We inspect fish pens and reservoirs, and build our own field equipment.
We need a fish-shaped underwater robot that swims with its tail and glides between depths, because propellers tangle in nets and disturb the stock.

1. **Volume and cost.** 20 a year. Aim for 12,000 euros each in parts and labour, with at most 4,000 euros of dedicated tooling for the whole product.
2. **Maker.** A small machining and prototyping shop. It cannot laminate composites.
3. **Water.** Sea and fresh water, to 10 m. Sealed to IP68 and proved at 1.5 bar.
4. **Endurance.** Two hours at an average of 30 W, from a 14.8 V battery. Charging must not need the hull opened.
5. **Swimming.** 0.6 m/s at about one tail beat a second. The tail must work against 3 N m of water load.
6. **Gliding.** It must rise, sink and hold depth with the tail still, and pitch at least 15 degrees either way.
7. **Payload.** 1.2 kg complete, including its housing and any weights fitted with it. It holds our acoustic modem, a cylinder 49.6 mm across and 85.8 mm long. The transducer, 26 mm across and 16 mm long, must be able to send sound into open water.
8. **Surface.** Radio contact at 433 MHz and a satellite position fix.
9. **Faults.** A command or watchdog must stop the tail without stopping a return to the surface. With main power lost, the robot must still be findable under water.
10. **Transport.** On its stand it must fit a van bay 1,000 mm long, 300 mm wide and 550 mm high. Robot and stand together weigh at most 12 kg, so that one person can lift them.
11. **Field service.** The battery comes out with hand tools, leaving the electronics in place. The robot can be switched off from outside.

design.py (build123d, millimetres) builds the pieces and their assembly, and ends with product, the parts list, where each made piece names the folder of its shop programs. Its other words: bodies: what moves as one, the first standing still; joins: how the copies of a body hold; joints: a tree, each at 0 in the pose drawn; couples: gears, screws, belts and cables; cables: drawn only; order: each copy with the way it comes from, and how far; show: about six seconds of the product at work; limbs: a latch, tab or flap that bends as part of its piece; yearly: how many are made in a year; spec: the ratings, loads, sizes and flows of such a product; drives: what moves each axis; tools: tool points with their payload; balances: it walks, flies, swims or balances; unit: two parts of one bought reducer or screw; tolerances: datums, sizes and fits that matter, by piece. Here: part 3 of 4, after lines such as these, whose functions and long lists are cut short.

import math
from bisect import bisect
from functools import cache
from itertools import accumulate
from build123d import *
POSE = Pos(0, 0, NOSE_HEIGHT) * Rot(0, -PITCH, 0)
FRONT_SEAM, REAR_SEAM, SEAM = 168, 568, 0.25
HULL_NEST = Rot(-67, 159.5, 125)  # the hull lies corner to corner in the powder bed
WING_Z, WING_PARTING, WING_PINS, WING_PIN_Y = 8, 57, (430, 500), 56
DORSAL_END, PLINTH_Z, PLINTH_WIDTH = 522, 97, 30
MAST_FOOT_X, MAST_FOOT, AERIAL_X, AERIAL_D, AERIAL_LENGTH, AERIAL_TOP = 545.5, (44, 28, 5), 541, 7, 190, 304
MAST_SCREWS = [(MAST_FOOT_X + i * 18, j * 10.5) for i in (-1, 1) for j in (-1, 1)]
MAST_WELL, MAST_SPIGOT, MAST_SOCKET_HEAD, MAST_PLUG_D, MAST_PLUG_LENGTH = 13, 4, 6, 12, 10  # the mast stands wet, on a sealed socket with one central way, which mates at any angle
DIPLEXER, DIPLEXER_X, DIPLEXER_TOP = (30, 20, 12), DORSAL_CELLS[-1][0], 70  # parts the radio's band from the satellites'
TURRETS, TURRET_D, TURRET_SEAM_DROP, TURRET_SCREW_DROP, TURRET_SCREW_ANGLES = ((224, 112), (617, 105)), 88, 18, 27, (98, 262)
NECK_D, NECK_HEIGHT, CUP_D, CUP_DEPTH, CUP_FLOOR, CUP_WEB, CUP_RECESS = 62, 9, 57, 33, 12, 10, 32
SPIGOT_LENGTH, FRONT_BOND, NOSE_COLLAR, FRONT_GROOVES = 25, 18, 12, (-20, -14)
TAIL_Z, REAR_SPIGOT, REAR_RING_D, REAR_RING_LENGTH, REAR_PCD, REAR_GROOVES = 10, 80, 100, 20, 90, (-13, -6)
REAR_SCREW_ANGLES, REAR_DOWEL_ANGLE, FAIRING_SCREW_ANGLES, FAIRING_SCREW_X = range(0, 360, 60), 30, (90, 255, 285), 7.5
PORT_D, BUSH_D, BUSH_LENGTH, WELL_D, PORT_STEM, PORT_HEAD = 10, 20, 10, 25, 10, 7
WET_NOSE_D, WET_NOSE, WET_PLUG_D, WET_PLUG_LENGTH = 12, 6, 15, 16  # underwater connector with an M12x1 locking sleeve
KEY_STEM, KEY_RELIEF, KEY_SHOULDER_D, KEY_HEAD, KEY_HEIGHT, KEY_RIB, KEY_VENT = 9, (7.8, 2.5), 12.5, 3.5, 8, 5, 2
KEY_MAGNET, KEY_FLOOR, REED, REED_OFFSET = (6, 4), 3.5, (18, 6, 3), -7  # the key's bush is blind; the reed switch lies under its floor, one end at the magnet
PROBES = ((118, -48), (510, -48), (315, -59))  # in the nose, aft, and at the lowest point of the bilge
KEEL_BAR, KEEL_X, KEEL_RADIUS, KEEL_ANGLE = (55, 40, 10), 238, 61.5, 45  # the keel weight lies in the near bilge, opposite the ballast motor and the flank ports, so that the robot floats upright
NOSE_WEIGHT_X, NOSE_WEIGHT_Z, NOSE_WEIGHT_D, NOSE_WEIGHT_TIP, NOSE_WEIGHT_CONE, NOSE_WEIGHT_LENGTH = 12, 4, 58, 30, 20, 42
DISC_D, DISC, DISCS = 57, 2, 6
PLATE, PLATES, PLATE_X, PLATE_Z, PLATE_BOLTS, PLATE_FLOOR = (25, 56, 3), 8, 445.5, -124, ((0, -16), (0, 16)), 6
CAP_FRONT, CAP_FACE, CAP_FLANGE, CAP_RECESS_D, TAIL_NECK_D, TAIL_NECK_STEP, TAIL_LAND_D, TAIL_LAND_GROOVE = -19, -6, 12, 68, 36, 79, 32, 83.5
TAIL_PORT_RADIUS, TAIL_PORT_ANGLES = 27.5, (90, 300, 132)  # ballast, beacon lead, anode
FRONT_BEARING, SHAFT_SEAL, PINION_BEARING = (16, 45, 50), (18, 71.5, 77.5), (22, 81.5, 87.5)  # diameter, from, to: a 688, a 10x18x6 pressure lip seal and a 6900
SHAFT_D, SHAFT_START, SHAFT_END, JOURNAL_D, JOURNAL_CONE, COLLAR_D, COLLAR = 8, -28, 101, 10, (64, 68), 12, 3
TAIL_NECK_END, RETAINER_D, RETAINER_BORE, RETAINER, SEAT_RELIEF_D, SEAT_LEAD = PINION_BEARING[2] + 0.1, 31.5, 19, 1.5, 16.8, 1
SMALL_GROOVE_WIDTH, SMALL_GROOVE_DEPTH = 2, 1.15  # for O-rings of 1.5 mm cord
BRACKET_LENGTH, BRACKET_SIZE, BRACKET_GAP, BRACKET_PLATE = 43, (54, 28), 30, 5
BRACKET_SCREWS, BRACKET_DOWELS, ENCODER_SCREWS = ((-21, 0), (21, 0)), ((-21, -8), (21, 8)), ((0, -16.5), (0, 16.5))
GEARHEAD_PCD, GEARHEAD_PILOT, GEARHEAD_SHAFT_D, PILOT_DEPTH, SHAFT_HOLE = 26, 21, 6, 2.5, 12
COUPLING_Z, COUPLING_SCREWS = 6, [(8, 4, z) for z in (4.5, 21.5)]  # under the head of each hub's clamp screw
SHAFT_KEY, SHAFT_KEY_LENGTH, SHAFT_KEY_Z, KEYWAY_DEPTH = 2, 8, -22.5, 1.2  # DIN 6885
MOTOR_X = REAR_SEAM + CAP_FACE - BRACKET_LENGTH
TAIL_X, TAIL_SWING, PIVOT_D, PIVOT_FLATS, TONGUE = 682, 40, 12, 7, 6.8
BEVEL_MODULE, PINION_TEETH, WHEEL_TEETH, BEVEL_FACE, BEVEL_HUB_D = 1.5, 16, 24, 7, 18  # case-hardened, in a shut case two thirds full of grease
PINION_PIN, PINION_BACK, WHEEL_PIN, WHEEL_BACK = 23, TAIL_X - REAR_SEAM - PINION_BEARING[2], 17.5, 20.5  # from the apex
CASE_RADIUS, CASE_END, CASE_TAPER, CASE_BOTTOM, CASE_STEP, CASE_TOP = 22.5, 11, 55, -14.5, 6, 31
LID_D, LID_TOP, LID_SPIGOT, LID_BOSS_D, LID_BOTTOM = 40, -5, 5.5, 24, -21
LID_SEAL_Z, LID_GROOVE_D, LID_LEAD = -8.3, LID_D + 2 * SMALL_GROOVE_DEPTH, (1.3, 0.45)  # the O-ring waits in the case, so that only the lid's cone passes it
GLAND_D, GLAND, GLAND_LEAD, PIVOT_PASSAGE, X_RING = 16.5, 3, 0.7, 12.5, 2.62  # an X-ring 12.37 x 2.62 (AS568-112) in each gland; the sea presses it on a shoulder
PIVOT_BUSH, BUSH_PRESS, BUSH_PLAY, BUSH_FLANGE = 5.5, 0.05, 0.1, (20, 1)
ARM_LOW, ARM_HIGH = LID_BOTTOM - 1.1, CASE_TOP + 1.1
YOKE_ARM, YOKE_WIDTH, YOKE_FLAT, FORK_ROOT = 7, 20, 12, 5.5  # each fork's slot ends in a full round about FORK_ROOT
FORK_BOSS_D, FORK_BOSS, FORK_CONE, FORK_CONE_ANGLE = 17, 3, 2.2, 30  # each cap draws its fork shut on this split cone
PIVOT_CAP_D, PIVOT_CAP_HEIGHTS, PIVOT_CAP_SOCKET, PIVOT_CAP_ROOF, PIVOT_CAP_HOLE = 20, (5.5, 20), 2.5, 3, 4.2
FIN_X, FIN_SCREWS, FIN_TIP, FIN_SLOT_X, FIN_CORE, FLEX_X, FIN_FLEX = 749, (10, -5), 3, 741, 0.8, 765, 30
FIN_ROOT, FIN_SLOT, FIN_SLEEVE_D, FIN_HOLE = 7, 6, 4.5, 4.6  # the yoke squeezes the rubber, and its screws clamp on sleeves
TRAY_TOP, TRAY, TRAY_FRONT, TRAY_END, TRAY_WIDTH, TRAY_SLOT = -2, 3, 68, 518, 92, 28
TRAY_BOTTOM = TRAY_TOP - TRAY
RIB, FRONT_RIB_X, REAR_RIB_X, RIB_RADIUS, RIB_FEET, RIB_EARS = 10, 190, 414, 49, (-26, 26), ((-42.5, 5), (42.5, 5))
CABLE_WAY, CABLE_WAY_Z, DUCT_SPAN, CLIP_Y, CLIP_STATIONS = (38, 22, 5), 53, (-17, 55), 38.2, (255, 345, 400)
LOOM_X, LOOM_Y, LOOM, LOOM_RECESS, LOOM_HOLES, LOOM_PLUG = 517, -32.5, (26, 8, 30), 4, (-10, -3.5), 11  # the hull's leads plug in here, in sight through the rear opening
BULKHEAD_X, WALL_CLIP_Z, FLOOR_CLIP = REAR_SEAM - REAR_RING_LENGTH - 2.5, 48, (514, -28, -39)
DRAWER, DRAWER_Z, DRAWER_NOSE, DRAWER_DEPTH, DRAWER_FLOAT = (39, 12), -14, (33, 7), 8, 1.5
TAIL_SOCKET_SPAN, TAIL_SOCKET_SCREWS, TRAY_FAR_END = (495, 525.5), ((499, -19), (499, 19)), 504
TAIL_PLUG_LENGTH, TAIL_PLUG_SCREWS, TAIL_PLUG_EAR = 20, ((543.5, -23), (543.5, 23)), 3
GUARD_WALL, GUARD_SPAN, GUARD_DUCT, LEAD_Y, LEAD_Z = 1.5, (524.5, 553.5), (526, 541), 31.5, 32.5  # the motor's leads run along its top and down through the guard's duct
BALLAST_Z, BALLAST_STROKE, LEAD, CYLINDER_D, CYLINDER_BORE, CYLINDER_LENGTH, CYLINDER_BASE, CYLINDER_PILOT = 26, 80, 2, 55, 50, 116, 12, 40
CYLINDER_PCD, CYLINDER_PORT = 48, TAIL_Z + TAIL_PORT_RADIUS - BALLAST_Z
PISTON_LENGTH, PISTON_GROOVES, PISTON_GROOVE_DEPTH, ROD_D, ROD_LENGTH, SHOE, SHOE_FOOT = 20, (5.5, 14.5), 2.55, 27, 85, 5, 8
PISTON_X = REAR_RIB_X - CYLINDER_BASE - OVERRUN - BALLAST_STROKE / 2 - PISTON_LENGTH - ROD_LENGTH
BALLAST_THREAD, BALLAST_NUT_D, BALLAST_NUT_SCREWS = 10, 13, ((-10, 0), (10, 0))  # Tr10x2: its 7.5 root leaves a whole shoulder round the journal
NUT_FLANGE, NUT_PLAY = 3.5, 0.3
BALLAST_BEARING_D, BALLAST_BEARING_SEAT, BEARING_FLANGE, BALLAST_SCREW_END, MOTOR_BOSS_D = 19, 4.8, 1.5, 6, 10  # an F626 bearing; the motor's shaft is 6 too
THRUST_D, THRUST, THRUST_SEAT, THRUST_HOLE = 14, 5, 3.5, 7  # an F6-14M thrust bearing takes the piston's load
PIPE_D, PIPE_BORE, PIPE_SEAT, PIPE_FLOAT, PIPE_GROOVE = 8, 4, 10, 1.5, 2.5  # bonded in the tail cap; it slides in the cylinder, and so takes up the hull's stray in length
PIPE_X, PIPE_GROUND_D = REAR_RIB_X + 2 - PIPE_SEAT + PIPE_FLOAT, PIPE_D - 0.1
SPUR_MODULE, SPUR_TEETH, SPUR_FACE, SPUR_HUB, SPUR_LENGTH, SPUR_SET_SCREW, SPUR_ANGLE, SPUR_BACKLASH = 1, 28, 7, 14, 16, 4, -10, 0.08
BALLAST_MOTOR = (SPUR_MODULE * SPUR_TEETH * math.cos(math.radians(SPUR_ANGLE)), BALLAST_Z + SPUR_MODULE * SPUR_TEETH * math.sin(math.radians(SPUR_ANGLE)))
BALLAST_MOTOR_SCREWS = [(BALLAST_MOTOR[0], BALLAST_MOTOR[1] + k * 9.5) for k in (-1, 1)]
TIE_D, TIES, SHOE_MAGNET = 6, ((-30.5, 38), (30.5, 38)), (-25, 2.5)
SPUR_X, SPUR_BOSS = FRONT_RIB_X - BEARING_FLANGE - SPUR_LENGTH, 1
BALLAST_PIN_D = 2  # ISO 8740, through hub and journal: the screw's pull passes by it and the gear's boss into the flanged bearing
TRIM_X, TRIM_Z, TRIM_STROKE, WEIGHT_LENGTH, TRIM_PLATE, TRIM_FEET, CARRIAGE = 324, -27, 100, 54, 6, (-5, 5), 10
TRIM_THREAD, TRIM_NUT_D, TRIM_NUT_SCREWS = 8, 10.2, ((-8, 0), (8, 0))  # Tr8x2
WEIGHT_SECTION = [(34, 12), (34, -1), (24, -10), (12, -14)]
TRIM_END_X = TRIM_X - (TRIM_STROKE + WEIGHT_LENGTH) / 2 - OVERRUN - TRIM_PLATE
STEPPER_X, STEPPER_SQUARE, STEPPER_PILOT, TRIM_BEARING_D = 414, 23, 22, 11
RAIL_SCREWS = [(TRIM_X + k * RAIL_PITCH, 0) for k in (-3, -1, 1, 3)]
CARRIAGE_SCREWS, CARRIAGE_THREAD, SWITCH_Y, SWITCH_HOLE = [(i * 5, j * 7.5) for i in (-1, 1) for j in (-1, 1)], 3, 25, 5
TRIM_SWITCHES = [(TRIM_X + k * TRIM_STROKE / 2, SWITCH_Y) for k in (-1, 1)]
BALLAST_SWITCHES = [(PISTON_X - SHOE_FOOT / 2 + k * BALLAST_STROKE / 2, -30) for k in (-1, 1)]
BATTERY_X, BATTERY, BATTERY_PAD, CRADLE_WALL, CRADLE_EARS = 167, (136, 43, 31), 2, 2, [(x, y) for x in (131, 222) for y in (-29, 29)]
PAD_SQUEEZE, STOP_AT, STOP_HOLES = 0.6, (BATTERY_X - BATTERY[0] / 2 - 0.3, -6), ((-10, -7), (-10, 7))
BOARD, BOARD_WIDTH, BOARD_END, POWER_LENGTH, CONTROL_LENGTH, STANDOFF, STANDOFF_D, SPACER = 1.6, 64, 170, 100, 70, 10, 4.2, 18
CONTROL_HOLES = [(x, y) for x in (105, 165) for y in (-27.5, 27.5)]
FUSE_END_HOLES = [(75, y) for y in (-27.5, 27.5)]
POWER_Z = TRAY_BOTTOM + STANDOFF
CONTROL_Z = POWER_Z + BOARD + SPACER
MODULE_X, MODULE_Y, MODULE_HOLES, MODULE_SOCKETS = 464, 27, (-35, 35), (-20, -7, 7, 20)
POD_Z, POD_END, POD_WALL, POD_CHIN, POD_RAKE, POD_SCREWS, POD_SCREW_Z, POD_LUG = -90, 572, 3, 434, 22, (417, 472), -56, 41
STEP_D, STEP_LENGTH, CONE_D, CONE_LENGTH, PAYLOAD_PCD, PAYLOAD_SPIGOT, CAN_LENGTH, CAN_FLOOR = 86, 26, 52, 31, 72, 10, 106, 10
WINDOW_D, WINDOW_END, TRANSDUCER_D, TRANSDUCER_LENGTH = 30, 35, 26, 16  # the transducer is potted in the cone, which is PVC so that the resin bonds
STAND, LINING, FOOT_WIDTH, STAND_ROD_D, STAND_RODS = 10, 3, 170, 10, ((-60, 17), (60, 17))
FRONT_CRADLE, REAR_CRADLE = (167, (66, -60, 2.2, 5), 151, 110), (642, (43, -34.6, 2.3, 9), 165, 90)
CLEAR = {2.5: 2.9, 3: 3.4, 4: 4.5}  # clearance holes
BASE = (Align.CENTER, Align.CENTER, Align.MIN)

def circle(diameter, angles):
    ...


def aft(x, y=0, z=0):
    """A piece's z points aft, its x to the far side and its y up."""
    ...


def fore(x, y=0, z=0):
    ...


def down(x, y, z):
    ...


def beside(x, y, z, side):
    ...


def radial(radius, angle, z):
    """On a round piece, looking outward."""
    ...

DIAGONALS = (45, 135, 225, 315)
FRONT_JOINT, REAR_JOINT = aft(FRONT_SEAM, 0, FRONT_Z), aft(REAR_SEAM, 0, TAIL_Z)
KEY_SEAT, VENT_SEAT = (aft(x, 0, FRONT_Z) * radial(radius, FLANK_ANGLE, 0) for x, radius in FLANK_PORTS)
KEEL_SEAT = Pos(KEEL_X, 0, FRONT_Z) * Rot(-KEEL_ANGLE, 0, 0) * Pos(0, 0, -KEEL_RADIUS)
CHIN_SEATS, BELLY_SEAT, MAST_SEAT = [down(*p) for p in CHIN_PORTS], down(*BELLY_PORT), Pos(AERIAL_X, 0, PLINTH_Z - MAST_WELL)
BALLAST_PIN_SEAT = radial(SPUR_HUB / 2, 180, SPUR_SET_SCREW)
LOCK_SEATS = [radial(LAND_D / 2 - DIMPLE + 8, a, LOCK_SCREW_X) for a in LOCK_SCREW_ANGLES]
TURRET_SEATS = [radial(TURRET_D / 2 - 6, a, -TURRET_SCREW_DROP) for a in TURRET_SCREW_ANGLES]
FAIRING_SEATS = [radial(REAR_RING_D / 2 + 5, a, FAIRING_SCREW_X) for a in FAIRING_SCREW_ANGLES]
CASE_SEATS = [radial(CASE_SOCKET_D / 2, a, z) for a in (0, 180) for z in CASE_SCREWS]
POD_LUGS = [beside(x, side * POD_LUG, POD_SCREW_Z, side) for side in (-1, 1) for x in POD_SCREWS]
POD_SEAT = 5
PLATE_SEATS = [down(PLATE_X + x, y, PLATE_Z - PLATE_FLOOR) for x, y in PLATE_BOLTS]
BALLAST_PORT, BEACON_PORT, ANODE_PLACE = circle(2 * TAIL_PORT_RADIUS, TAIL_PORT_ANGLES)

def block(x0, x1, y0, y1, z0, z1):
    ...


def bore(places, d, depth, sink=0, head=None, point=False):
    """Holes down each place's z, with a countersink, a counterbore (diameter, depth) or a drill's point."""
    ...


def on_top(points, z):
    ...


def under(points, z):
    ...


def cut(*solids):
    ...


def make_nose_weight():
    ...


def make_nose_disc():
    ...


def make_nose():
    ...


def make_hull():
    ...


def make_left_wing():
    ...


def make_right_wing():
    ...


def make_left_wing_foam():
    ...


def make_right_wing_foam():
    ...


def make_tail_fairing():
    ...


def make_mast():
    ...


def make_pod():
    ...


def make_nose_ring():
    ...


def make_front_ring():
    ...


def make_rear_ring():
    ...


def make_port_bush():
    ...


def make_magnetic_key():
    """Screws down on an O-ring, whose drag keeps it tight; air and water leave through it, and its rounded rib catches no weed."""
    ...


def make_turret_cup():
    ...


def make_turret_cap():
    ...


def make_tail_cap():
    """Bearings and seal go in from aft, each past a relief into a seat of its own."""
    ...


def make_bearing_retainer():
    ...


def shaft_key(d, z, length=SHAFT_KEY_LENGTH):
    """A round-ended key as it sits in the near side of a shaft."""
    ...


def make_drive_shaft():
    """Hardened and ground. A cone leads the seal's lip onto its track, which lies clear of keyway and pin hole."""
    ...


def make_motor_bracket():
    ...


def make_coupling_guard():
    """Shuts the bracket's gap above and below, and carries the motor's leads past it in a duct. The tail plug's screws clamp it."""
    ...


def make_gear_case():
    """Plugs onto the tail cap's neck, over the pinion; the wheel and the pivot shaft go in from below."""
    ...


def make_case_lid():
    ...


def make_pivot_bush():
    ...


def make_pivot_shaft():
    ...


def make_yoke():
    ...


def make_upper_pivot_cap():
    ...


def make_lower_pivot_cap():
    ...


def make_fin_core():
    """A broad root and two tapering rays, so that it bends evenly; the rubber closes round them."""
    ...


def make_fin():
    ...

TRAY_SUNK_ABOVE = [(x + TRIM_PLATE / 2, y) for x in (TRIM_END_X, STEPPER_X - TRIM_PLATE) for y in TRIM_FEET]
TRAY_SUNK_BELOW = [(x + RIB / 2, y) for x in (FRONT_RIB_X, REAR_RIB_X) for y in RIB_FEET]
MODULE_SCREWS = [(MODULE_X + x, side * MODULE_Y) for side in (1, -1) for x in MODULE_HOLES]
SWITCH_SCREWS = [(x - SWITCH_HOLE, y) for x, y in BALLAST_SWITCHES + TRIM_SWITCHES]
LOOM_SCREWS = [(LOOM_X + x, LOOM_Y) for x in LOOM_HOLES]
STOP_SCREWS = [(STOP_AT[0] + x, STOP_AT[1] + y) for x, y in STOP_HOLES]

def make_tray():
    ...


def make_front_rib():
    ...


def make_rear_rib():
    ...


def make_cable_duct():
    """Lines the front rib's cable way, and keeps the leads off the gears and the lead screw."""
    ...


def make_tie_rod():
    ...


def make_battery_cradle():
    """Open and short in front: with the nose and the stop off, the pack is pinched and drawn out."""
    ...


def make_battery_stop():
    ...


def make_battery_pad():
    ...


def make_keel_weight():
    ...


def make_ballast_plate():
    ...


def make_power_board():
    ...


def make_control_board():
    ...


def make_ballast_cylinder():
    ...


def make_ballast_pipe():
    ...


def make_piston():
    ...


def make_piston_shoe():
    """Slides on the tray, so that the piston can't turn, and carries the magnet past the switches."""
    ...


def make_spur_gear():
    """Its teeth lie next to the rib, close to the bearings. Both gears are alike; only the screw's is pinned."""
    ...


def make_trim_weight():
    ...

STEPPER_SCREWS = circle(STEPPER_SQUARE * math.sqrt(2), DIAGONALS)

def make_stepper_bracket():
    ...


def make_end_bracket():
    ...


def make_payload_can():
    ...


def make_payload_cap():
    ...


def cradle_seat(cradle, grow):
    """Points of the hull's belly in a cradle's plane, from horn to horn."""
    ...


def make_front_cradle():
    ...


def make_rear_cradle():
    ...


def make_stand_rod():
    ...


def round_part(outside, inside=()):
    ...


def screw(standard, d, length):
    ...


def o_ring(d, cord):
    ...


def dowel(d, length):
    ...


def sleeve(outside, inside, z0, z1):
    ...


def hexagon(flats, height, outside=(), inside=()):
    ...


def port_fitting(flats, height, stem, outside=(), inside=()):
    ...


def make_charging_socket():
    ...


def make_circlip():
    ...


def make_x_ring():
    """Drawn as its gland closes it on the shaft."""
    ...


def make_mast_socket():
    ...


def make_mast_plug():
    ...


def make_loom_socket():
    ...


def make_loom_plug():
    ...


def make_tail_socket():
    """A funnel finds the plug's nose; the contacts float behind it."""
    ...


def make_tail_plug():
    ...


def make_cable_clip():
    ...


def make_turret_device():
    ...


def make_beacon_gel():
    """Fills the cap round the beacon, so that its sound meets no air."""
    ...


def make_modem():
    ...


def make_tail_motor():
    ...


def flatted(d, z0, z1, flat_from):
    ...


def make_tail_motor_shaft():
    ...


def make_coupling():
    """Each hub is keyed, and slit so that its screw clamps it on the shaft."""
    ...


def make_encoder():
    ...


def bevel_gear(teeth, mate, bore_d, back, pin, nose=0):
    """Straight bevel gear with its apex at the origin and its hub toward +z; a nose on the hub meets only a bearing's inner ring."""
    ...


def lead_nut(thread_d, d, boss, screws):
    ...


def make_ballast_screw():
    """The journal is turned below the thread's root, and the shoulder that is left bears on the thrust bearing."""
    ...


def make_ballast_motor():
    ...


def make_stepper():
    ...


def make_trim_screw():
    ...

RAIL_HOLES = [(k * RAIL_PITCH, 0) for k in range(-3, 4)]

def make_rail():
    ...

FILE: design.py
def make_carriage():
    with BuildPart() as carriage:
        add(block(-14.5, 14.5, -10, 10, 2, CARRIAGE))
        cut(block(-15, 15, -4.53, 4.53, 0, 6.55))
        bore(on_top(CARRIAGE_SCREWS, CARRIAGE), 3, CARRIAGE_THREAD)
    return carriage.part


def make_hall_switch():
    with BuildPart() as switch:
        add(block(-SWITCH_HOLE - 4, 5, -3.5, 3.5, 0, 5))
        bore([Pos(-SWITCH_HOLE, 0, 5)], 3.2, 6)
    return switch.part


def make_module():
    with BuildPart() as case:
        add([block(-30, 30, -9, 9, 0, 26), block(-39, 39, -5, 5, 0, 3)])
        add([block(x - 5, x + 5, -4, 4, 26, 29) for x in MODULE_SOCKETS])
        bore(on_top([(x, 0) for x in MODULE_HOLES], 3), CLEAR[3], 4)
    return case.part


def brick(*size):
    with BuildPart() as part:
        Box(*size, align=BASE)
        fillet(part.edges().filter_by(Axis.X), min(size) / 10)
    return part.part


def lining(which):
    outer, inner = cradle_seat(which, LINING), cradle_seat(which, 0)
    with BuildPart() as strip:
        with BuildSketch():
            with BuildLine():
                Spline(*outer)
                Spline(*inner)
                Line(outer[0], inner[0])
                Line(outer[-1], inner[-1])
            make_face()
        extrude(amount=STAND)
    return strip.part


# ---------------------------------------------------------------- assembly
def placed(piece, places):
    return [POSE * place * piece for place in places]


TURRET_TOPS = [Pos(x, 0, z) for x, z in TURRETS]

BEACON_SEAT, PIPE = REAR_JOINT * Pos(*BEACON_PORT, CAP_FLANGE), aft(PIPE_X, 0, TAIL_Z + TAIL_PORT_RADIUS)
FRONT_BEARING_SEAT, PINION_BEARING_SEAT = (REAR_JOINT * Pos(0, 0, bearing[1]) for bearing in (FRONT_BEARING, PINION_BEARING))
PIVOT, APEX, FIN = Pos(TAIL_X, 0, 0), (TAIL_X, 0, TAIL_Z), beside(FIN_X, 0, 0, -1)
PIVOT_CAPS = [PIVOT * arm * Pos(0, 0, YOKE_ARM + FORK_BOSS - FORK_CONE) for arm in (Pos(0, 0, ARM_HIGH), down(0, 0, ARM_LOW))]
PIVOT_ENDS, NOSE_WEIGHT = [PIVOT * Pos(0, 0, CASE_TOP), PIVOT * down(0, 0, LID_BOTTOM)], aft(NOSE_WEIGHT_X, 0, NOSE_WEIGHT_Z)
BRACKET, CYLINDER, PISTON, PAYLOAD = aft(MOTOR_X, 0, TAIL_Z), aft(REAR_RIB_X, 0, BALLAST_Z), aft(PISTON_X, 0, BALLAST_Z), aft(POD_END, 0, POD_Z)
GEARS = [aft(SPUR_X, 0, BALLAST_Z) * Rot(0, 0, SPUR_ANGLE), aft(SPUR_X, *BALLAST_MOTOR) * Rot(0, 0, SPUR_ANGLE + 180 / SPUR_TEETH)]
BALLAST_BEARING, THRUST_BEARING = fore(FRONT_RIB_X, 0, BALLAST_Z), aft(FRONT_RIB_X + RIB - THRUST_SEAT, 0, BALLAST_Z)
BALLAST_NUT, TRIM_NUT = PISTON * Pos(0, 0, -SHOE - NUT_FLANGE), fore(TRIM_X + WEIGHT_LENGTH / 2 + NUT_FLANGE, 0, TRIM_Z)
STEPPER, RAIL = fore(STEPPER_X, 0, TRIM_Z), down(TRIM_X, 0, TRAY_BOTTOM)
BATTERY_Z = TRAY_BOTTOM - BATTERY[2] - BATTERY_PAD + PAD_SQUEEZE
LOOM_SEAT, REED_SEAT = Pos(LOOM_X, LOOM_Y, TRAY_TOP), KEY_SEAT * down(REED_OFFSET, 0, -BUSH_LENGTH - KEY_FLOOR)
HULL_CLIPS = [fore(BULKHEAD_X, LOOM_Y, WALL_CLIP_Z) * Rot(0, 0, 90), Pos(*FLOOR_CLIP)]

if __name__ == "__main__":
    assembly = Compound(children=[
        POSE * HULL_NEST.inverse() * make_hull(),  # Hull-1
        POSE * make_nose(),  # Nose-1
        POSE * make_tail_fairing(),  # Tail fairing-1
        POSE * make_left_wing(),  # Left wing-1
        POSE * make_right_wing(),  # Right wing-1
        POSE * make_left_wing_foam(),  # Left wing foam-1
        POSE * make_right_wing_foam(),  # Right wing foam-1
        *placed(dowel(6, 30), [beside(x, s * WING_PIN_Y, WING_Z, s) for s in (-1, 1) for x in WING_PINS]),  # Wing pin
        POSE * make_mast(),  # Mast-1
        POSE * Pos(AERIAL_X, 0, AERIAL_TOP - AERIAL_LENGTH) * dowel(AERIAL_D, AERIAL_LENGTH),  # Aerial-1
        POSE * MAST_SEAT * make_mast_socket(),  # Mast socket-1
        POSE * MAST_SEAT * Pos(0, 0, MAST_SOCKET_HEAD) * make_mast_plug(),  # Mast plug-1
        POSE * down(DIPLEXER_X, 0, DIPLEXER_TOP) * brick(*DIPLEXER),  # Diplexer-1
        *placed(screw("ISO7380", 3, 10), on_top(MAST_SCREWS, PLINTH_Z + MAST_FOOT[2])),  # Mast screw
        *placed(sleeve(4, 3, -5, 0), on_top(MAST_SCREWS, PLINTH_Z) + POD_LUGS),  # Insert M3
        *placed(sleeve(5, 4, -8, 0), [fore(FRONT_RIB_X + RIB, *p) for p in RIB_EARS] + [PAYLOAD * Pos(*p) for p in circle(PAYLOAD_PCD, DIAGONALS)]),  # Insert M4
        POSE * FRONT_JOINT * make_nose_ring(),  # Nose ring-1
        POSE * FRONT_JOINT * make_front_ring(),  # Front ring-1
        *placed(o_ring(105, 3), [FRONT_JOINT * Pos(0, 0, z) for z in FRONT_GROOVES]),  # Nose seal
        *placed(screw("ISO4026", 4, 8), [FRONT_JOINT * seat for seat in LOCK_SEATS]),  # Nose lock screw
        POSE * REAR_JOINT * make_rear_ring(),  # Rear ring-1
        *placed(make_port_bush(), [*CHIN_SEATS, BELLY_SEAT, MAST_SEAT, VENT_SEAT, KEY_SEAT]),  # Port bush
        POSE * CHIN_SEATS[0] * port_fitting(16, 5, 14),  # Depth sensor-1
        POSE * CHIN_SEATS[1] * make_charging_socket(),  # Charging socket-1
        POSE * CHIN_SEATS[2] * port_fitting(17, 6, 14),  # Altimeter-1
        POSE * KEY_SEAT * make_magnetic_key(),  # Magnetic key-1
        POSE * KEY_SEAT * sleeve(KEY_MAGNET[0], KEY_VENT, -KEY_STEM, KEY_MAGNET[1] - KEY_STEM),  # Key magnet-1
        POSE * KEY_SEAT * Pos(0, 0, SMALL_GROOVE_DEPTH / 2) * o_ring(12, 1.5),  # Key friction ring-1
        POSE * VENT_SEAT * port_fitting(16, 6, PORT_STEM),  # Vent plug-1
        POSE * REED_SEAT * brick(*REED),  # Reed switch-1
        *placed(brick(20, 8, 3), [Pos(x, 0, z) for x, z in PROBES]),  # Leak probe
        POSE * NOSE_WEIGHT * make_nose_weight(),  # Nose weight-1
        *placed(make_nose_disc(), [NOSE_WEIGHT * Pos(0, 0, NOSE_WEIGHT_LENGTH + k * DISC) for k in range(DISCS)]),  # Nose disc
        POSE * NOSE_WEIGHT * Pos(0, 0, NOSE_WEIGHT_LENGTH + DISCS * DISC) * screw("ISO7380", 4, 20),  # Disc screw-1
        POSE * KEEL_SEAT * Pos(0, 0, KEEL_BAR[2] / 2) * make_keel_weight(),  # Keel weight-1
        *placed(port_fitting(16, PORT_HEAD, PORT_STEM, inside=[(5, -PORT_STEM, PORT_HEAD)]), [*(top * down(0, 0, -CUP_FLOOR - CUP_WEB) for top in TURRET_TOPS), PAYLOAD * down(0, 0, -CAN_LENGTH)]),  # Penetrator
        *placed(port_fitting(16, PORT_HEAD, PORT_STEM, [(WET_NOSE_D, PORT_HEAD, PORT_HEAD + WET_NOSE)]), [BEACON_SEAT, BELLY_SEAT]),  # Wet socket
        *placed(round_part([(WET_PLUG_D, 0, WET_PLUG_LENGTH)], [(WET_NOSE_D, 0, WET_NOSE + 1)]), [seat * Pos(0, 0, PORT_HEAD) for seat in (BEACON_SEAT, BELLY_SEAT)]),  # Wet plug
        *placed(make_turret_cup(), TURRET_TOPS),  # Turret cup
        *placed(make_turret_cap(), [top * Pos(0, 0, NECK_HEIGHT) for top in TURRET_TOPS]),  # Turret cap
        *placed(o_ring(48, 2), [top * Pos(0, 0, NECK_HEIGHT - 3.5) for top in TURRET_TOPS]),  # Turret seal
        *placed(screw("ISO4762", 4, 16), [top * seat for top in TURRET_TOPS for seat in TURRET_SEATS]),  # Turret screw
        POSE * TURRET_TOPS[0] * Pos(0, 0, -CUP_FLOOR) * make_turret_device(),  # Satellite receiver-1
        POSE * TURRET_TOPS[1] * Pos(0, 0, -CUP_FLOOR) * make_turret_device(),  # Acoustic beacon-1
        POSE * TURRET_TOPS[1] * Pos(0, 0, NECK_HEIGHT) * make_beacon_gel(),  # Beacon gel-1

        POSE * REAR_JOINT * make_tail_cap(),  # Tail cap-1
        *placed(o_ring(75, 3), [REAR_JOINT * Pos(0, 0, z) for z in REAR_GROOVES]),  # Tail cap seal
        *placed(screw("ISO4762", 4, 20), [REAR_JOINT * p for p in on_top(circle(REAR_PCD, REAR_SCREW_ANGLES), CAP_FLANGE)]),  # Tail cap screw
        *placed(dowel(3, 12), [REAR_JOINT * p for p in on_top(circle(REAR_PCD, [REAR_DOWEL_ANGLE]), -6) + on_top(BRACKET_DOWELS, CAP_FACE - 6)]),  # Dowel
        POSE * REAR_JOINT * Pos(*ANODE_PLACE, CAP_FLANGE) * round_part([(4, -7, 0), (16, 0, 12)]),  # Anode-1
        *placed(screw("ISO10642", 4, 12), [REAR_JOINT * seat for seat in FAIRING_SEATS]),  # Fairing screw
        POSE * REAR_JOINT * make_drive_shaft(),  # Drive shaft-1
        POSE * REAR_JOINT * shaft_key(SHAFT_D, SHAFT_KEY_Z),  # Shaft key-1
        POSE * FRONT_BEARING_SEAT * sleeve(FRONT_BEARING[0], 11.1, 0, FRONT_BEARING[2] - FRONT_BEARING[1]),  # Tail bearing outer-1
        POSE * FRONT_BEARING_SEAT * sleeve(10.6, SHAFT_D, 0, FRONT_BEARING[2] - FRONT_BEARING[1]),  # Tail bearing inner-1
        POSE * REAR_JOINT * sleeve(SHAFT_SEAL[0], JOURNAL_D - 0.3, *SHAFT_SEAL[1:]),  # Shaft seal-1
        POSE * PINION_BEARING_SEAT * sleeve(PINION_BEARING[0], 14.3, 0, PINION_BEARING[2] - PINION_BEARING[1]),  # Pinion bearing outer-1
        POSE * PINION_BEARING_SEAT * sleeve(13.8, JOURNAL_D, 0, PINION_BEARING[2] - PINION_BEARING[1]),  # Pinion bearing inner-1
        POSE * REAR_JOINT * Pos(0, 0, TAIL_NECK_END) * make_bearing_retainer(),  # Bearing retainer-1
        POSE * BRACKET * make_motor_bracket(),  # Motor bracket-1
        *placed(screw("ISO4762", 4, 50), [BRACKET * p for p in under(BRACKET_SCREWS, 0)]),  # Bracket screw
        POSE * BRACKET * make_tail_motor(),  # Tail motor-1
        POSE * BRACKET * make_tail_motor_shaft(),  # Tail motor shaft-1
        *placed(screw("ISO10642", 3, 10), [BRACKET * p for p in on_top(circle(GEARHEAD_PCD, DIAGONALS), BRACKET_PLATE)]),  # Gearhead screw
        POSE * BRACKET * Pos(0, 0, COUPLING_Z) * make_coupling(),  # Coupling-1
        *placed(screw("ISO4762", 3, 10), [BRACKET * Pos(0, 0, COUPLING_Z) * Plane(p, z_dir=(0, 1, 0)).location for p in COUPLING_SCREWS]),  # Coupling screw
        POSE * fore(REAR_SEAM + CAP_FACE, 0, TAIL_Z) * make_encoder(),  # Encoder-1
        POSE * fore(REAR_SEAM + CAP_FACE, 0, TAIL_Z) * sleeve(12, SHAFT_D + 0.04, 0.5, 8.5),  # Encoder hub-1
        *placed(screw("ISO4762", 3, 8), [REAR_JOINT * p for p in under(ENCODER_SCREWS, CAP_FACE - 2)]),  # Encoder screw
        POSE * Pos(0, 0, TAIL_Z) * make_coupling_guard(),  # Coupling guard-1
        POSE * Pos(0, 0, DRAWER_Z) * make_tail_plug(),  # Tail plug-1
        *placed(screw("ISO4762", 3, 10), under(TAIL_PLUG_SCREWS, TAIL_Z - BRACKET_SIZE[1] / 2 - GUARD_WALL - TAIL_PLUG_EAR)),  # Tail plug screw
        POSE * PIVOT * make_gear_case(),  # Gear case-1
        POSE * REAR_JOINT * Pos(0, 0, TAIL_LAND_GROOVE) * o_ring(29, 1.5),  # Case seal-1
        *placed(screw("ISO10642", 3, 8), [REAR_JOINT * seat for seat in CASE_SEATS]),  # Case screw
        POSE * PIVOT * make_case_lid(),  # Case lid-1
        POSE * PIVOT * Pos(0, 0, LID_SEAL_Z) * o_ring(39.5, 1.5),  # Lid seal-1
        POSE * PIVOT * Pos(0, 0, LID_TOP - LID_SPIGOT) * make_circlip(),  # Lid circlip-1
        *placed(make_pivot_bush(), PIVOT_ENDS),  # Pivot bush
        *placed(make_x_ring(), [end * Pos(0, 0, -PIVOT_BUSH - GLAND / 2) for end in PIVOT_ENDS]),  # Pivot seal
        POSE * fore(*APEX) * bevel_gear(PINION_TEETH, WHEEL_TEETH, JOURNAL_D, PINION_BACK, PINION_PIN, nose=1),  # Bevel pinion-1
        POSE * down(*APEX) * bevel_gear(WHEEL_TEETH, PINION_TEETH, PIVOT_D, WHEEL_BACK, WHEEL_PIN),  # Bevel wheel-1
        *placed(dowel(3, BEVEL_HUB_D), [beside(x, -BEVEL_HUB_D / 2, z, 1) for x, z in ((TAIL_X - PINION_PIN, TAIL_Z), (TAIL_X, TAIL_Z - WHEEL_PIN))]),  # Gear pin
        POSE * PIVOT * make_pivot_shaft(),  # Pivot shaft-1
        POSE * PIVOT * make_yoke(),  # Yoke-1
        POSE * PIVOT_CAPS[0] * make_upper_pivot_cap(),  # Upper pivot cap-1
        POSE * PIVOT_CAPS[1] * make_lower_pivot_cap(),  # Lower pivot cap-1
        *placed(screw("ISO7380", 4, 16), [cap * Pos(0, 0, PIVOT_CAP_SOCKET + PIVOT_CAP_ROOF) for cap in PIVOT_CAPS]),  # Pivot screw
        POSE * FIN * make_fin(),  # Fin-1
        POSE * FIN * make_fin_core(),  # Fin core-1
        *placed(sleeve(FIN_SLEEVE_D, 3.2, -FIN_SLOT / 2, FIN_SLOT / 2), [FIN * Pos(0, z, 0) for z in FIN_SCREWS]),  # Fin sleeve
        *placed(screw("ISO7380", 3, 20), [FIN * Pos(0, z, YOKE_WIDTH / 2) for z in FIN_SCREWS]),  # Fin screw

        POSE * make_tray(),  # Tray-1
        POSE * aft(FRONT_RIB_X) * make_front_rib(),  # Front rib-1
        POSE * aft(REAR_RIB_X) * make_rear_rib(),  # Rear rib-1
        POSE * aft(FRONT_RIB_X, 0, CABLE_WAY_Z) * make_cable_duct(),  # Cable duct-1
        *placed(make_cable_clip(), under([(x, side * CLIP_Y) for x in CLIP_STATIONS for side in (-1, 1)], TRAY_BOTTOM) + HULL_CLIPS),  # Cable clip
        *placed(screw("ISO10642", 3, 10), under(TRAY_SUNK_BELOW, TRAY_BOTTOM)),  # Rib screw
        *placed(screw("ISO4762", 4, 16), [fore(FRONT_RIB_X, *p) for p in RIB_EARS]),  # Chassis screw
        *placed(make_tie_rod(), [aft(FRONT_RIB_X + RIB, *p) for p in TIES]),  # Tie rod
        *placed(screw("ISO7380", 3, 16), [fore(FRONT_RIB_X, *p) for p in TIES] + [aft(REAR_RIB_X + RIB, *p) for p in TIES]),  # Tie screw
        POSE * CYLINDER * make_ballast_cylinder(),  # Ballast cylinder-1
        *placed(screw("ISO4762", 3, 16), [CYLINDER * p for p in on_top(circle(CYLINDER_PCD, DIAGONALS), RIB)]),  # Cylinder screw
        POSE * PIPE * make_ballast_pipe(),  # Ballast pipe-1
        POSE * PIPE * Pos(0, 0, PIPE_GROOVE) * o_ring(5.5, 1.5),  # Pipe seal-1
        POSE * PISTON * make_piston(),  # Piston-1
        *placed(o_ring(44, 3), [PISTON * Pos(0, 0, ROD_LENGTH + z) for z in PISTON_GROOVES]),  # Piston seal
        POSE * PISTON * Pos(0, 0, -SHOE) * make_piston_shoe(),  # Piston shoe-1
        POSE * BALLAST_NUT * lead_nut(BALLAST_THREAD, BALLAST_NUT_D, 3, BALLAST_NUT_SCREWS),  # Ballast nut-1
        *placed(screw("ISO4762", 3, 16), [BALLAST_NUT * p for p in under(BALLAST_NUT_SCREWS, 0)]),  # Ballast nut screw
        POSE * GEARS[0] * make_ballast_screw(),  # Ballast screw-1
        POSE * BALLAST_BEARING * round_part([(BALLAST_BEARING_D, -4.5, 0), (22, 0, BEARING_FLANGE)], [(10.7, -4.5, BEARING_FLANGE)]),  # Ballast bearing outer-1
        POSE * BALLAST_BEARING * sleeve(10.2, BALLAST_SCREW_END, -4.5, BEARING_FLANGE),  # Ballast bearing inner-1
        POSE * THRUST_BEARING * sleeve(THRUST_D, BALLAST_SCREW_END + 0.2, 0, THRUST / 2),  # Thrust housing washer-1
        POSE * THRUST_BEARING * sleeve(THRUST_D - 0.2, BALLAST_SCREW_END, THRUST / 2, THRUST),  # Thrust shaft washer-1
        POSE * fore(FRONT_RIB_X + RIB, *BALLAST_MOTOR) * make_ballast_motor(),  # Ballast motor-1
        POSE * GEARS[1] * down(0, 0, FRONT_RIB_X + RIB - SPUR_X) * Rot(0, 0, 180) * flatted(BALLAST_SCREW_END, -7.9, 27, 15),  # Ballast motor shaft-1
        *placed(screw("ISO10642", 3, 14), [fore(FRONT_RIB_X, *p) for p in BALLAST_MOTOR_SCREWS]),  # Ballast motor screw
        *placed(make_spur_gear(), GEARS),  # Spur gear
        *placed(screw("ISO4026", 3, 4), [gear * radial(6.5, 90, SPUR_SET_SCREW) for gear in GEARS]),  # Gear set screw
        POSE * GEARS[0] * BALLAST_PIN_SEAT * Pos(0, 0, -SPUR_HUB) * dowel(BALLAST_PIN_D, SPUR_HUB),  # Ballast pin-1
        *placed(sleeve(4, 0, 0, 4), [beside(PISTON_X - SHOE_FOOT / 2, *SHOE_MAGNET, 1), Pos(TRIM_X, SWITCH_Y, TRAY_BOTTOM - CARRIAGE - 4)]),  # Magnet
        *placed(make_hall_switch(), on_top(BALLAST_SWITCHES, TRAY_TOP) + under(TRIM_SWITCHES, TRAY_BOTTOM)),  # Hall switch
        *placed(screw("ISO7380", 3, 8), on_top(SWITCH_SCREWS[:2], TRAY_TOP + 5) + under(SWITCH_SCREWS[2:], TRAY_BOTTOM - 5)),  # Switch screw
        POSE * RAIL * make_rail(),  # Rail-1
        POSE * RAIL * make_carriage(),  # Carriage-1
        *placed(screw("ISO10642", 4, 8), on_top(RAIL_SCREWS, TRAY_TOP)),  # Rail screw
        POSE * Pos(TRIM_X, 0, TRIM_Z) * make_trim_weight(),  # Trim weight-1
        *placed(screw("ISO4762", 3, 25), [Pos(TRIM_X, 0, TRIM_Z) * p for p in under(CARRIAGE_SCREWS, WEIGHT_SECTION[-1][1] + 3.5)]),  # Weight screw
        POSE * STEPPER * make_stepper(),  # Stepper-1
        POSE * STEPPER * make_trim_screw(),  # Trim screw-1
        POSE * TRIM_NUT * lead_nut(TRIM_THREAD, TRIM_NUT_D, 1.5, TRIM_NUT_SCREWS),  # Trim nut-1
        *placed(screw("ISO4762", 3, 10), [TRIM_NUT * p for p in under(TRIM_NUT_SCREWS, 0)]),  # Trim nut screw
        POSE * aft(STEPPER_X - TRIM_PLATE, 0, TRIM_Z) * make_stepper_bracket(),  # Stepper bracket-1
        *placed(screw("ISO4762", 2.5, 10), [STEPPER * p for p in on_top(STEPPER_SCREWS, TRIM_PLATE)]),  # Stepper screw
        POSE * aft(TRIM_END_X, 0, TRIM_Z) * make_end_bracket(),  # End bracket-1
        POSE * aft(TRIM_END_X, 0, TRIM_Z) * sleeve(TRIM_BEARING_D, 7.3, 0, 5),  # Trim bearing outer-1
        POSE * aft(TRIM_END_X, 0, TRIM_Z) * sleeve(6.9, 5, 0, 5),  # Trim bearing inner-1
        *placed(screw("ISO10642", 3, 8), on_top(TRAY_SUNK_ABOVE, TRAY_TOP)),  # Trim bracket screw
        POSE * Pos(BATTERY_X, 0, BATTERY_Z) * brick(*BATTERY),  # Battery-1
        POSE * Pos(BATTERY_X, 0, TRAY_BOTTOM - BATTERY_PAD) * make_battery_pad(),  # Battery pad-1
        POSE * Pos(BATTERY_X, 0, TRAY_BOTTOM) * make_battery_cradle(),  # Battery cradle-1
        POSE * Pos(*STOP_AT, TRAY_BOTTOM) * make_battery_stop(),  # Battery stop-1
        *placed(screw("ISO4762", 3, 6), under(CRADLE_EARS + STOP_SCREWS, TRAY_BOTTOM - 3)),  # Cradle screw
        *placed(sleeve(STANDOFF_D, 3, 0, STANDOFF), on_top(CONTROL_HOLES + FUSE_END_HOLES, TRAY_BOTTOM)),  # Standoff
        POSE * Pos(BOARD_END - POWER_LENGTH / 2, 0, POWER_Z) * make_power_board(),  # Power board-1
        *placed(hexagon(5.5, SPACER, [(3, -6, 0)], [(3, SPACER - 6, SPACER)]), on_top(CONTROL_HOLES, POWER_Z + BOARD)),  # Spacer
        POSE * Pos(BOARD_END - CONTROL_LENGTH / 2, 0, CONTROL_Z) * make_control_board(),  # Control board-1
        *placed(screw("ISO4762", 3, 6), on_top(FUSE_END_HOLES, POWER_Z + BOARD) + on_top(CONTROL_HOLES, CONTROL_Z + BOARD)),  # Board screw
        POSE * Pos(MODULE_X, MODULE_Y, TRAY_TOP) * make_module(),  # Servo drive-1
        POSE * Pos(MODULE_X, -MODULE_Y, TRAY_TOP) * make_module(),  # Radio modem-1
        *placed(screw("ISO4762", 3, 6), on_top(MODULE_SCREWS, TRAY_TOP + 3)),  # Module screw
        POSE * LOOM_SEAT * make_loom_socket(),  # Loom socket-1
        POSE * LOOM_SEAT * make_loom_plug(),  # Loom plug-1
        *placed(screw("ISO4762", 3, 8), under(LOOM_SCREWS, TRAY_BOTTOM)),  # Loom screw
        POSE * Pos(0, 0, DRAWER_Z) * make_tail_socket(),  # Tail socket-1
        *placed(screw("ISO10642", 3, 8), on_top(TAIL_SOCKET_SCREWS, TRAY_TOP)),  # Tail socket screw

        POSE * make_pod(),  # Pod-1
        *placed(screw("ISO10642", 3, 10), [lug * Pos(0, 0, POD_SEAT) for lug in POD_LUGS]),  # Pod screw
        *placed(make_ballast_plate(), [Pos(PLATE_X, 0, PLATE_Z + k * PLATE[2]) for k in range(PLATES)]),  # Ballast plate
        *placed(hexagon(7, 2.8, [(4, -40, 0)]), PLATE_SEATS),  # Plate bolt

        *placed(hexagon(7, 3.2, [(6.6, 3.2, 5)], [(4, 0, 5)]), [Pos(PLATE_X + x, y, PLATE_Z + PLATES * PLATE[2]) for x, y in PLATE_BOLTS]),  # Plate nut
        POSE * PAYLOAD * make_payload_can(),  # Payload can-1
        POSE * PAYLOAD * Pos(0, 0, CAN_FLOOR - CAN_LENGTH) * make_modem(),  # Acoustic modem-1
        POSE * PAYLOAD * make_payload_cap(),  # Payload cap-1
        POSE * PAYLOAD * sleeve(TRANSDUCER_D, 0, WINDOW_END - TRANSDUCER_LENGTH, WINDOW_END),  # Transducer-1
        POSE * PAYLOAD * sleeve(WINDOW_D, TRANSDUCER_D, WINDOW_END - TRANSDUCER_LENGTH, WINDOW_END),  # Transducer potting-1
        POSE * PAYLOAD * Pos(0, 0, -PAYLOAD_SPIGOT / 2) * o_ring(45, 3),  # Payload seal-1
        *placed(screw("ISO10642", 4, 35), [PAYLOAD * p for p in on_top(circle(PAYLOAD_PCD, DIAGONALS), STEP_LENGTH)]),  # Payload screw

        aft(FRONT_CRADLE[0] - STAND / 2) * make_front_cradle(),  # Front cradle-1
        aft(REAR_CRADLE[0] - STAND / 2) * make_rear_cradle(),  # Rear cradle-1
        aft(FRONT_CRADLE[0] - STAND / 2) * lining(FRONT_CRADLE),  # Front lining-1
        aft(REAR_CRADLE[0] - STAND / 2) * lining(REAR_CRADLE),  # Rear lining-1
        *[aft(FRONT_CRADLE[0] - STAND / 2, *p) * make_stand_rod() for p in STAND_RODS],  # Stand rod
    ])

# ---------------------------------------------------------------- product
def at(x, y, z):
    return list((POSE * Pos(x, y, z)).position)


def way(x, y, z):
    return list(Vector(at(x, y, z)) - POSE.position)


def outward(place):
    return way(*Plane(place).z_dir)


def each(name, *numbers):
    """The copies of a piece: all up to one number, or those named."""
    return [f"{name}-{k}" for k in (numbers if len(numbers) > 1 else range(1, numbers[0] + 1))]


def one(*names):
    return [f"{name}-1" for name in names]


def put(copies, side=None, travel=30):
    return {"put": [copies] if isinstance(copies, str) else copies, **({"from": side, "travel": travel} if side else {})}


def poured(copy):
    return {"put": [copy], "in_place": "poured"}


def steer(copy, *moves):
    return {"put": [copy], "path": [way(*m) for m in moves]}


def made(name, material, finish, **more):
    return {name: {"folder": name.lower().replace(" ", "_"), "material": material, "finish": finish, **more}}


def bought(name, what, finish=None, grams=None, threads=(), **more):
    return {name: {"bought": what, **({"finish": finish} if finish else {}), **({"grams": grams} if grams else {}), **({"threads": list(threads)} if threads else {}), **more}}


def thread(male, d, pitch, z0, z1, x=0, y=0):
    return {"male": male, "d": d, "pitch": pitch, "from": [x, y, z0], "to": [x, y, z1]}


def cable(d, finish, *corners):
    """A lead in straight runs, bent round each corner at a radius of 3.3 diameters."""
    spots = [Vector(p) for p in corners]
    ways = [(b - a).normalized() for a, b in zip(spots, spots[1:])]
    through = [(spots[0], ways[0])]
    for spot, u, v in zip(spots[1:], ways, ways[1:]):
        lead = 3.3 * d * math.tan(math.radians(u.get_angle(v)) / 2)
        through += [(spot - u * lead, u), (spot + v * lead, v)]
    return {"d": d, "finish": finish, "through": [["hull", at(*p), way(*w)] for p, w in [*through, (spots[-1], ways[-1])]]}


def pair(d, *corners, lean=-1):
    """A red and a black wire side by side."""
    spots, aside = [Vector(p) for p in corners], Vector(1, -1, lean) * d / 2
    first, last = (spots[1] - spots[0]).normalized(), (spots[-1] - spots[-2]).normalized()
    shifts = [aside - first * aside.dot(first), *[aside] * (len(spots) - 2), aside - last * aside.dot(last)]
    return [cable(d, finish, *(p + shift * side for p, shift in zip(spots, shifts))) for side, finish in ((1, RED), (-1, DARK))]


AFT, FORE, UP, DOWN, FAR, NEAR = way(1, 0, 0), way(-1, 0, 0), way(0, 0, 1), way(0, 0, -1), way(0, 1, 0), way(0, -1, 0)
YELLOW, BLACK, ALU, STEEL = "#dc9614 paint", "black paint", "aluminium 6061-T6", "stainless steel 316"
BLACK_ALU, HARD_ALU, BRIGHT_ALU = "black anodised", "#8c8c86 anodised", "#c4c6c8 anodised"
SCREWS = {"Mast screw": "ISO7380 M3x10", "Nose lock screw": "ISO4026 M4x8", "Turret screw": "ISO4762 M4x16", "Tail cap screw": "ISO4762 M4x20",
          "Fairing screw": "ISO10642 M4x12", "Bracket screw": "ISO4762 M4x50", "Gearhead screw": "ISO10642 M3x10", "Encoder screw": "ISO4762 M3x8",
          "Case screw": "ISO10642 M3x8", "Pivot screw": "ISO7380 M4x16", "Fin screw": "ISO7380 M3x20", "Rib screw": "ISO10642 M3x10",
          "Chassis screw": "ISO4762 M4x16", "Tie screw": "ISO7380 M3x16", "Cylinder screw": "ISO4762 M3x16", "Ballast nut screw": "ISO4762 M3x16",
          "Ballast motor screw": "ISO10642 M3x14", "Gear set screw": "ISO4026 M3x4", "Coupling screw": "ISO4762 M3x10", "Loom screw": "ISO4762 M3x8", "Disc screw": "ISO7380 M4x20",
          "Switch screw": "ISO7380 M3x8", "Rail screw": "ISO10642 M4x8", "Plate bolt": "ISO4017 M4x40", "Plate nut": "ISO10511 M4",
          "Weight screw": "ISO4762 M3x25", "Trim nut screw": "ISO4762 M3x10", "Stepper screw": "ISO4762 M2.5x10", "Trim bracket screw": "ISO10642 M3x8",
          "Cradle screw": "ISO4762 M3x6", "Board screw": "ISO4762 M3x6", "Module screw": "ISO4762 M3x6", "Pod screw": "ISO10642 M3x10",
          "Payload screw": "ISO10642 M4x35", "Tail plug screw": "ISO4762 M3x10", "Tail socket screw": "ISO10642 M3x8", "Wing pin": "ISO2338 6x30", "Dowel": "ISO2338 3x12"}
SEALS = {"Nose seal": "ORING 105x3", "Turret seal": "ORING 48x2", "Tail cap seal": "ORING 75x3", "Case seal": "ORING 29x1.5", "Lid seal": "ORING 39.5x1.5",
         "Piston seal": "ORING 44x3", "Pipe seal": "ORING 5.5x1.5", "Payload seal": "ORING 45x3", "Key friction ring": "ORING 12x1.5"}
TAIL_MOTOR = "brushless servo motor 32 mm, 15 V 60 W, with 51:1 planetary head, keyed shaft, Hall sensors and encoder, phase wires 1 mm2"
BALLAST_GEARMOTOR = "DC gear motor 25 mm, 12 V 15 W, 81:1 planetary head with ball bearings, shaft 6 x 27, with encoder"
TRIM_UNIT, BALLAST_SET = "NEMA 11 stepper motor 12 V 0.67 A with Tr8x2 lead screw, end machined, and bronze nut", "lead screw Tr10x2, end machined, with bronze nut"
ENCODER, GUIDE, FLANGED = "absolute magnetic encoder 5 V, 14 bit, 8 mm bore", "miniature linear guide size 9, rail 135 mm, tapped M4", "stainless flanged ball bearing SF626 6x19x6"
THRUST_UNIT, FOAM = "thrust ball bearing F6-14M 6x14x5", "two-part polyurethane foam resin, closed-cell, 130 kg/m3, poured"
port_thread = lambda stem: [thread(True, PORT_D, 1.5, 0, -stem)]

PIECES = {
    **made("Hull", "PA12", YELLOW), **made("Nose", "PA12", YELLOW), **made("Tail fairing", "PA12", YELLOW), **made("Left wing", "PA12", YELLOW),
    **made("Right wing", "PA12", YELLOW), **made("Mast", "PA12", YELLOW), **made("Pod", "PA12", BLACK), **made("Battery cradle", "PA12", "grey plastic"),
    **made("Battery stop", "PA12", "grey plastic"), **made("Cable duct", "PA12", "grey plastic"), **made("Piston shoe", "PA12", "grey plastic"),
    **made("Nose ring", ALU, HARD_ALU), **made("Front ring", ALU, HARD_ALU), **made("Rear ring", ALU, HARD_ALU), **made("Port bush", ALU, HARD_ALU),
    **made("Turret cup", ALU, "#a8802c anodised"), **made("Turret cap", "acetal (POM)", "white plastic"),
    **made("Tail cap", ALU, HARD_ALU), **made("Case lid", ALU, BLACK_ALU), **made("Motor bracket", ALU, BRIGHT_ALU), **made("Gear case", ALU, BLACK_ALU),
    **made("Drive shaft", "stainless steel 420", "stainless steel"), **made("Bearing retainer", STEEL, "stainless steel"), **made("Pivot shaft", STEEL, "chrome"), **made("Yoke", ALU, BLACK_ALU),
    **made("Upper pivot cap", ALU, BLACK_ALU), **made("Lower pivot cap", ALU, BLACK_ALU),
    **made("Fin", "rubber EPDM", "#d08a12 rubber"), **made("Fin core", "stainless spring steel 301", "stainless steel", flexible=True),
    **made("Tray", "aluminium 5052-H32", BRIGHT_ALU), **made("Front rib", ALU, BRIGHT_ALU), **made("Rear rib", ALU, BRIGHT_ALU),
    **made("Tie rod", "stainless steel 303", "stainless steel"), **made("Ballast cylinder", ALU, HARD_ALU), **made("Ballast pipe", STEEL, "stainless steel"),
    **made("Piston", "acetal (POM)", "white plastic"), **made("Spur gear", "brass C360", "brass"), **made("Nose disc", "brass C260", "brass"),
    **made("Trim weight", "brass C360", "brass"), **made("Stepper bracket", ALU, BRIGHT_ALU), **made("End bracket", ALU, BRIGHT_ALU),
    **made("Keel weight", "brass C360", "brass"), **made("Nose weight", "brass C360", "brass"), **made("Ballast plate", "brass C260", "brass"), **made("Battery pad", "foam", "black foam"),
    **made("Power board", "FR4", "green"), **made("Control board", "FR4", "blue"),
    **made("Payload can", ALU, BLACK_ALU), **made("Payload cap", "PVC", "black plastic"),
    **made("Magnetic key", "PVC", "red plastic"), **made("Pivot bush", "acetal (POM)", "black plastic"), **made("Coupling guard", "PA12", "grey plastic"),
    **made("Front cradle", "acrylic", "clear"), **made("Rear cradle", "acrylic", "clear"), **made("Stand rod", "acrylic", "clear"),
    **{name: {"bought": what, "finish": "stainless steel", "material": STEEL} for name, what in SCREWS.items()},
    **{name: {"bought": what, "material": "rubber FKM"} for name, what in SEALS.items()},
    **bought("Insert M3", "INSERT M3x5"), **bought("Insert M4", "INSERT M4x8"), **bought("Magnet", "MAGNET 4x4"), **bought("Standoff", "STANDOFF M3x10"),
    **bought("Gear pin", "grooved pin ISO 8740 3x18, stainless", "stainless steel", 1, material=STEEL),
    **bought("Ballast pin", "grooved pin ISO 8740 2x14, stainless", "stainless steel", 0.35, material=STEEL),
    **bought("Fin sleeve", "round spacer 4.5 x 3.2 x 6, stainless", "stainless steel", 0.4, material=STEEL),
    **bought("Cable clip", "self-adhesive cable clip, hinged", "white plastic", 0.3, material="PA6"),
    **bought("Anode", "zinc anode 16 x 12, M4 stud", "zinc", 18, [thread(True, 4, 0.7, 0, -7)]),
    **bought("Tail bearing outer", "BEARING 688"), **bought("Tail bearing inner", "BEARING 688"),
    **bought("Pinion bearing outer", "BEARING 6900"), **bought("Pinion bearing inner", "BEARING 6900"),
    **bought("Shaft key", "parallel key DIN 6885 A 2x2x8", "steel", 0.3, material="steel C45"),
    **bought("Lid circlip", "internal circlip DIN 472 40x1.75, stainless", "stainless steel", 5, material="stainless spring steel 301", flexible=True),
    **bought("Trim bearing outer", "BEARING 685"), **bought("Trim bearing inner", "BEARING 685"),
    **bought("Ballast bearing outer", FLANGED, "stainless steel", 7), **bought("Ballast bearing inner", FLANGED, "stainless steel", 2),
    **bought("Thrust housing washer", THRUST_UNIT, "steel", 2), **bought("Thrust shaft washer", THRUST_UNIT, "steel", 2),
    **bought("Aerial", "combined aerial, 433 MHz whip with a GNSS helix in its tip, on one coaxial feed, potted, 7 x 190", YELLOW, 18),
    **bought("Mast socket", "underwater bulkhead socket, one coaxial way, 50 ohm, with O-ring, M10", "stainless steel", 18, port_thread(PORT_STEM)),
    **bought("Mast plug", "underwater push-on plug, one coaxial way, 50 ohm", "black plastic", 3),
    **bought("Diplexer", "passive diplexer 433 MHz and GNSS, 50 ohm, passes the aerial's bias, cased", "aluminium", 12),
    **bought("Wet socket", "underwater bulkhead socket, 4 ways, 3 A, with O-ring, M10", "stainless steel", 18, [*port_thread(PORT_STEM), thread(True, WET_NOSE_D, 1, PORT_HEAD, PORT_HEAD + WET_NOSE)]),
    **bought("Wet plug", "underwater right-angle plug, 4 ways, 3 A, with locking sleeve", "black plastic", 5, [thread(False, WET_NOSE_D, 1, 0, WET_NOSE + 1)]),
    **bought("Loom socket", "keyed socket with signal and coaxial ways, 3 A, tapped M3", "black plastic", 10, [thread(False, 3, 0.5, 0, 6, x) for x in LOOM_HOLES]),
    **bought("Loom plug", "keyed latching plug with signal and coaxial ways, 3 A", "black plastic", 4),
    **bought("Tail socket", "drawer connector socket, floating, 3 ways of 15 A and 20 signal ways, tapped M3", "black plastic", 14,
             [thread(False, 3, 0.5, TRAY_BOTTOM - DRAWER_Z, TRAY_BOTTOM - DRAWER_Z - 7, *p) for p in TAIL_SOCKET_SCREWS]),
    **bought("Tail plug", "drawer connector plug, 3 ways of 15 A and 20 signal ways", "black plastic", 12),
    **bought("Left wing foam", FOAM, "#d8cf9f foam", 20, material="foam"), **bought("Right wing foam", FOAM, "#d8cf9f foam", 20, material="foam"),
    **bought("Depth sensor", "depth sensor 3 bar, 3.3 V, I2C, M10", "stainless steel", 18, port_thread(14)),
    **bought("Charging socket", "underwater charging socket 17 V 5 A with blanking cap, M10", "stainless steel", 22, port_thread(14)),
    **bought("Altimeter", "echo sounder altimeter 5 V 0.5 W, M10", "black plastic", 20, port_thread(14)),
    **bought("Key magnet", "ring magnet NdFeB 6 x 2 x 4, epoxy-coated", "black plastic", 0.8),
    **bought("Vent plug", "pressure relief and vacuum test plug with O-ring, M10", "stainless steel", 18, port_thread(PORT_STEM)),
    **bought("Penetrator", "potted cable penetrator with O-ring, M10", "stainless steel", 14, port_thread(PORT_STEM)),
    **bought("Reed switch", "reed switch 100 V 0.5 A, cased", "black plastic", 2), **bought("Leak probe", "leak probe 3.3 V", "blue plastic", 1),
    **bought("Hall switch", "Hall limit switch 5 V, cased", "black plastic", 2),
    **bought("Satellite receiver", "GNSS receiver with compass and a socket for its aerial, 5 V 0.3 W", "dark grey plastic", 35),
    **bought("Acoustic beacon", "acoustic locator beacon 5 V 0.5 W, with a reserve cell of its own", "dark grey plastic", 55),
    **bought("Beacon gel", "two-part acoustic silicone gel, poured", "clear", 9, material="silicone"),
    **bought("Acoustic modem", "acoustic modem 12 V 4 W", "dark grey plastic", 240),
    **bought("Transducer", "piezo-ceramic transducer 26 x 16, 25 kHz", "dark grey plastic", 35),
    **bought("Transducer potting", "two-part acoustic polyurethane resin, poured", "black rubber", 3, material="TPU"),
    **bought("Radio modem", "radio modem 433 MHz, 5 V 1 W", "aluminium", 45), **bought("Servo drive", "brushless servo drive 10-30 V 10 A, CAN", "black anodised", 55),
    **bought("Battery", "lithium polymer pack 14.8 V 5.2 Ah with protection board, balancer and thermistor", "blue plastic", 480),
    **bought("Tail motor", TAIL_MOTOR, "black paint", 350, [thread(False, 3, 0.5, 0, -6, *p) for p in circle(GEARHEAD_PCD, DIAGONALS)]),
    **bought("Tail motor shaft", TAIL_MOTOR, "steel", 6),
    **bought("Coupling", "jaw coupling 25 x 26 with keyed clamp hubs, bores 6 and 8, 5 N m", "aluminium", 28,
             [{"male": False, "d": 3, "pitch": 0.5, "from": [x, -0.5, z], "to": [x, -9, z]} for x, _, z in COUPLING_SCREWS]),
    **bought("Encoder", ENCODER, "black plastic", 9), **bought("Encoder hub", ENCODER, "aluminium", 3),
    **bought("Shaft seal", "rotary pressure lip seal 10x18x6, FKM, short stiff lip, 5 bar", "black rubber", 3, material="rubber FKM"),
    **bought("Pivot seal", "X-ring for turning shafts, AS568-112, FKM, 10 bar", "black rubber", 0.5, material="rubber FKM"),
    **bought("Bevel pinion", "bevel gear module 1.5, 16 teeth, case-hardened 60 HRC, bored 10 and cross-drilled", "steel", 22, material="case-hardening steel 16MnCr5"),
    **bought("Bevel wheel", "bevel gear module 1.5, 24 teeth, case-hardened 60 HRC, bored 12 and cross-drilled", "steel", 39, material="case-hardening steel 16MnCr5"),
    **bought("Ballast motor", BALLAST_GEARMOTOR, "steel", 170, [thread(False, 3, 0.5, 0, -6, 0, z - BALLAST_MOTOR[1]) for _, z in BALLAST_MOTOR_SCREWS]),
    **bought("Ballast motor shaft", BALLAST_GEARMOTOR, "steel", 7),
    **bought("Ballast screw", BALLAST_SET, "stainless steel", 57), **bought("Ballast nut", BALLAST_SET, "bronze", 21),
    **bought("Stepper", TRIM_UNIT, "black paint", 150, [thread(False, 2.5, 0.45, 0, -5, *p) for p in STEPPER_SCREWS]),
    **bought("Trim screw", TRIM_UNIT, "stainless steel", 65), **bought("Trim nut", TRIM_UNIT, "bronze", 12),
    **bought("Rail", GUIDE, "steel", 51, [thread(False, 4, 0.7, 0, 6.5, *p) for p in RAIL_HOLES]), **bought("Carriage", GUIDE, "steel", 16, [thread(False, 3, 0.5, CARRIAGE, CARRIAGE - CARRIAGE_THREAD, *p) for p in CARRIAGE_SCREWS]),
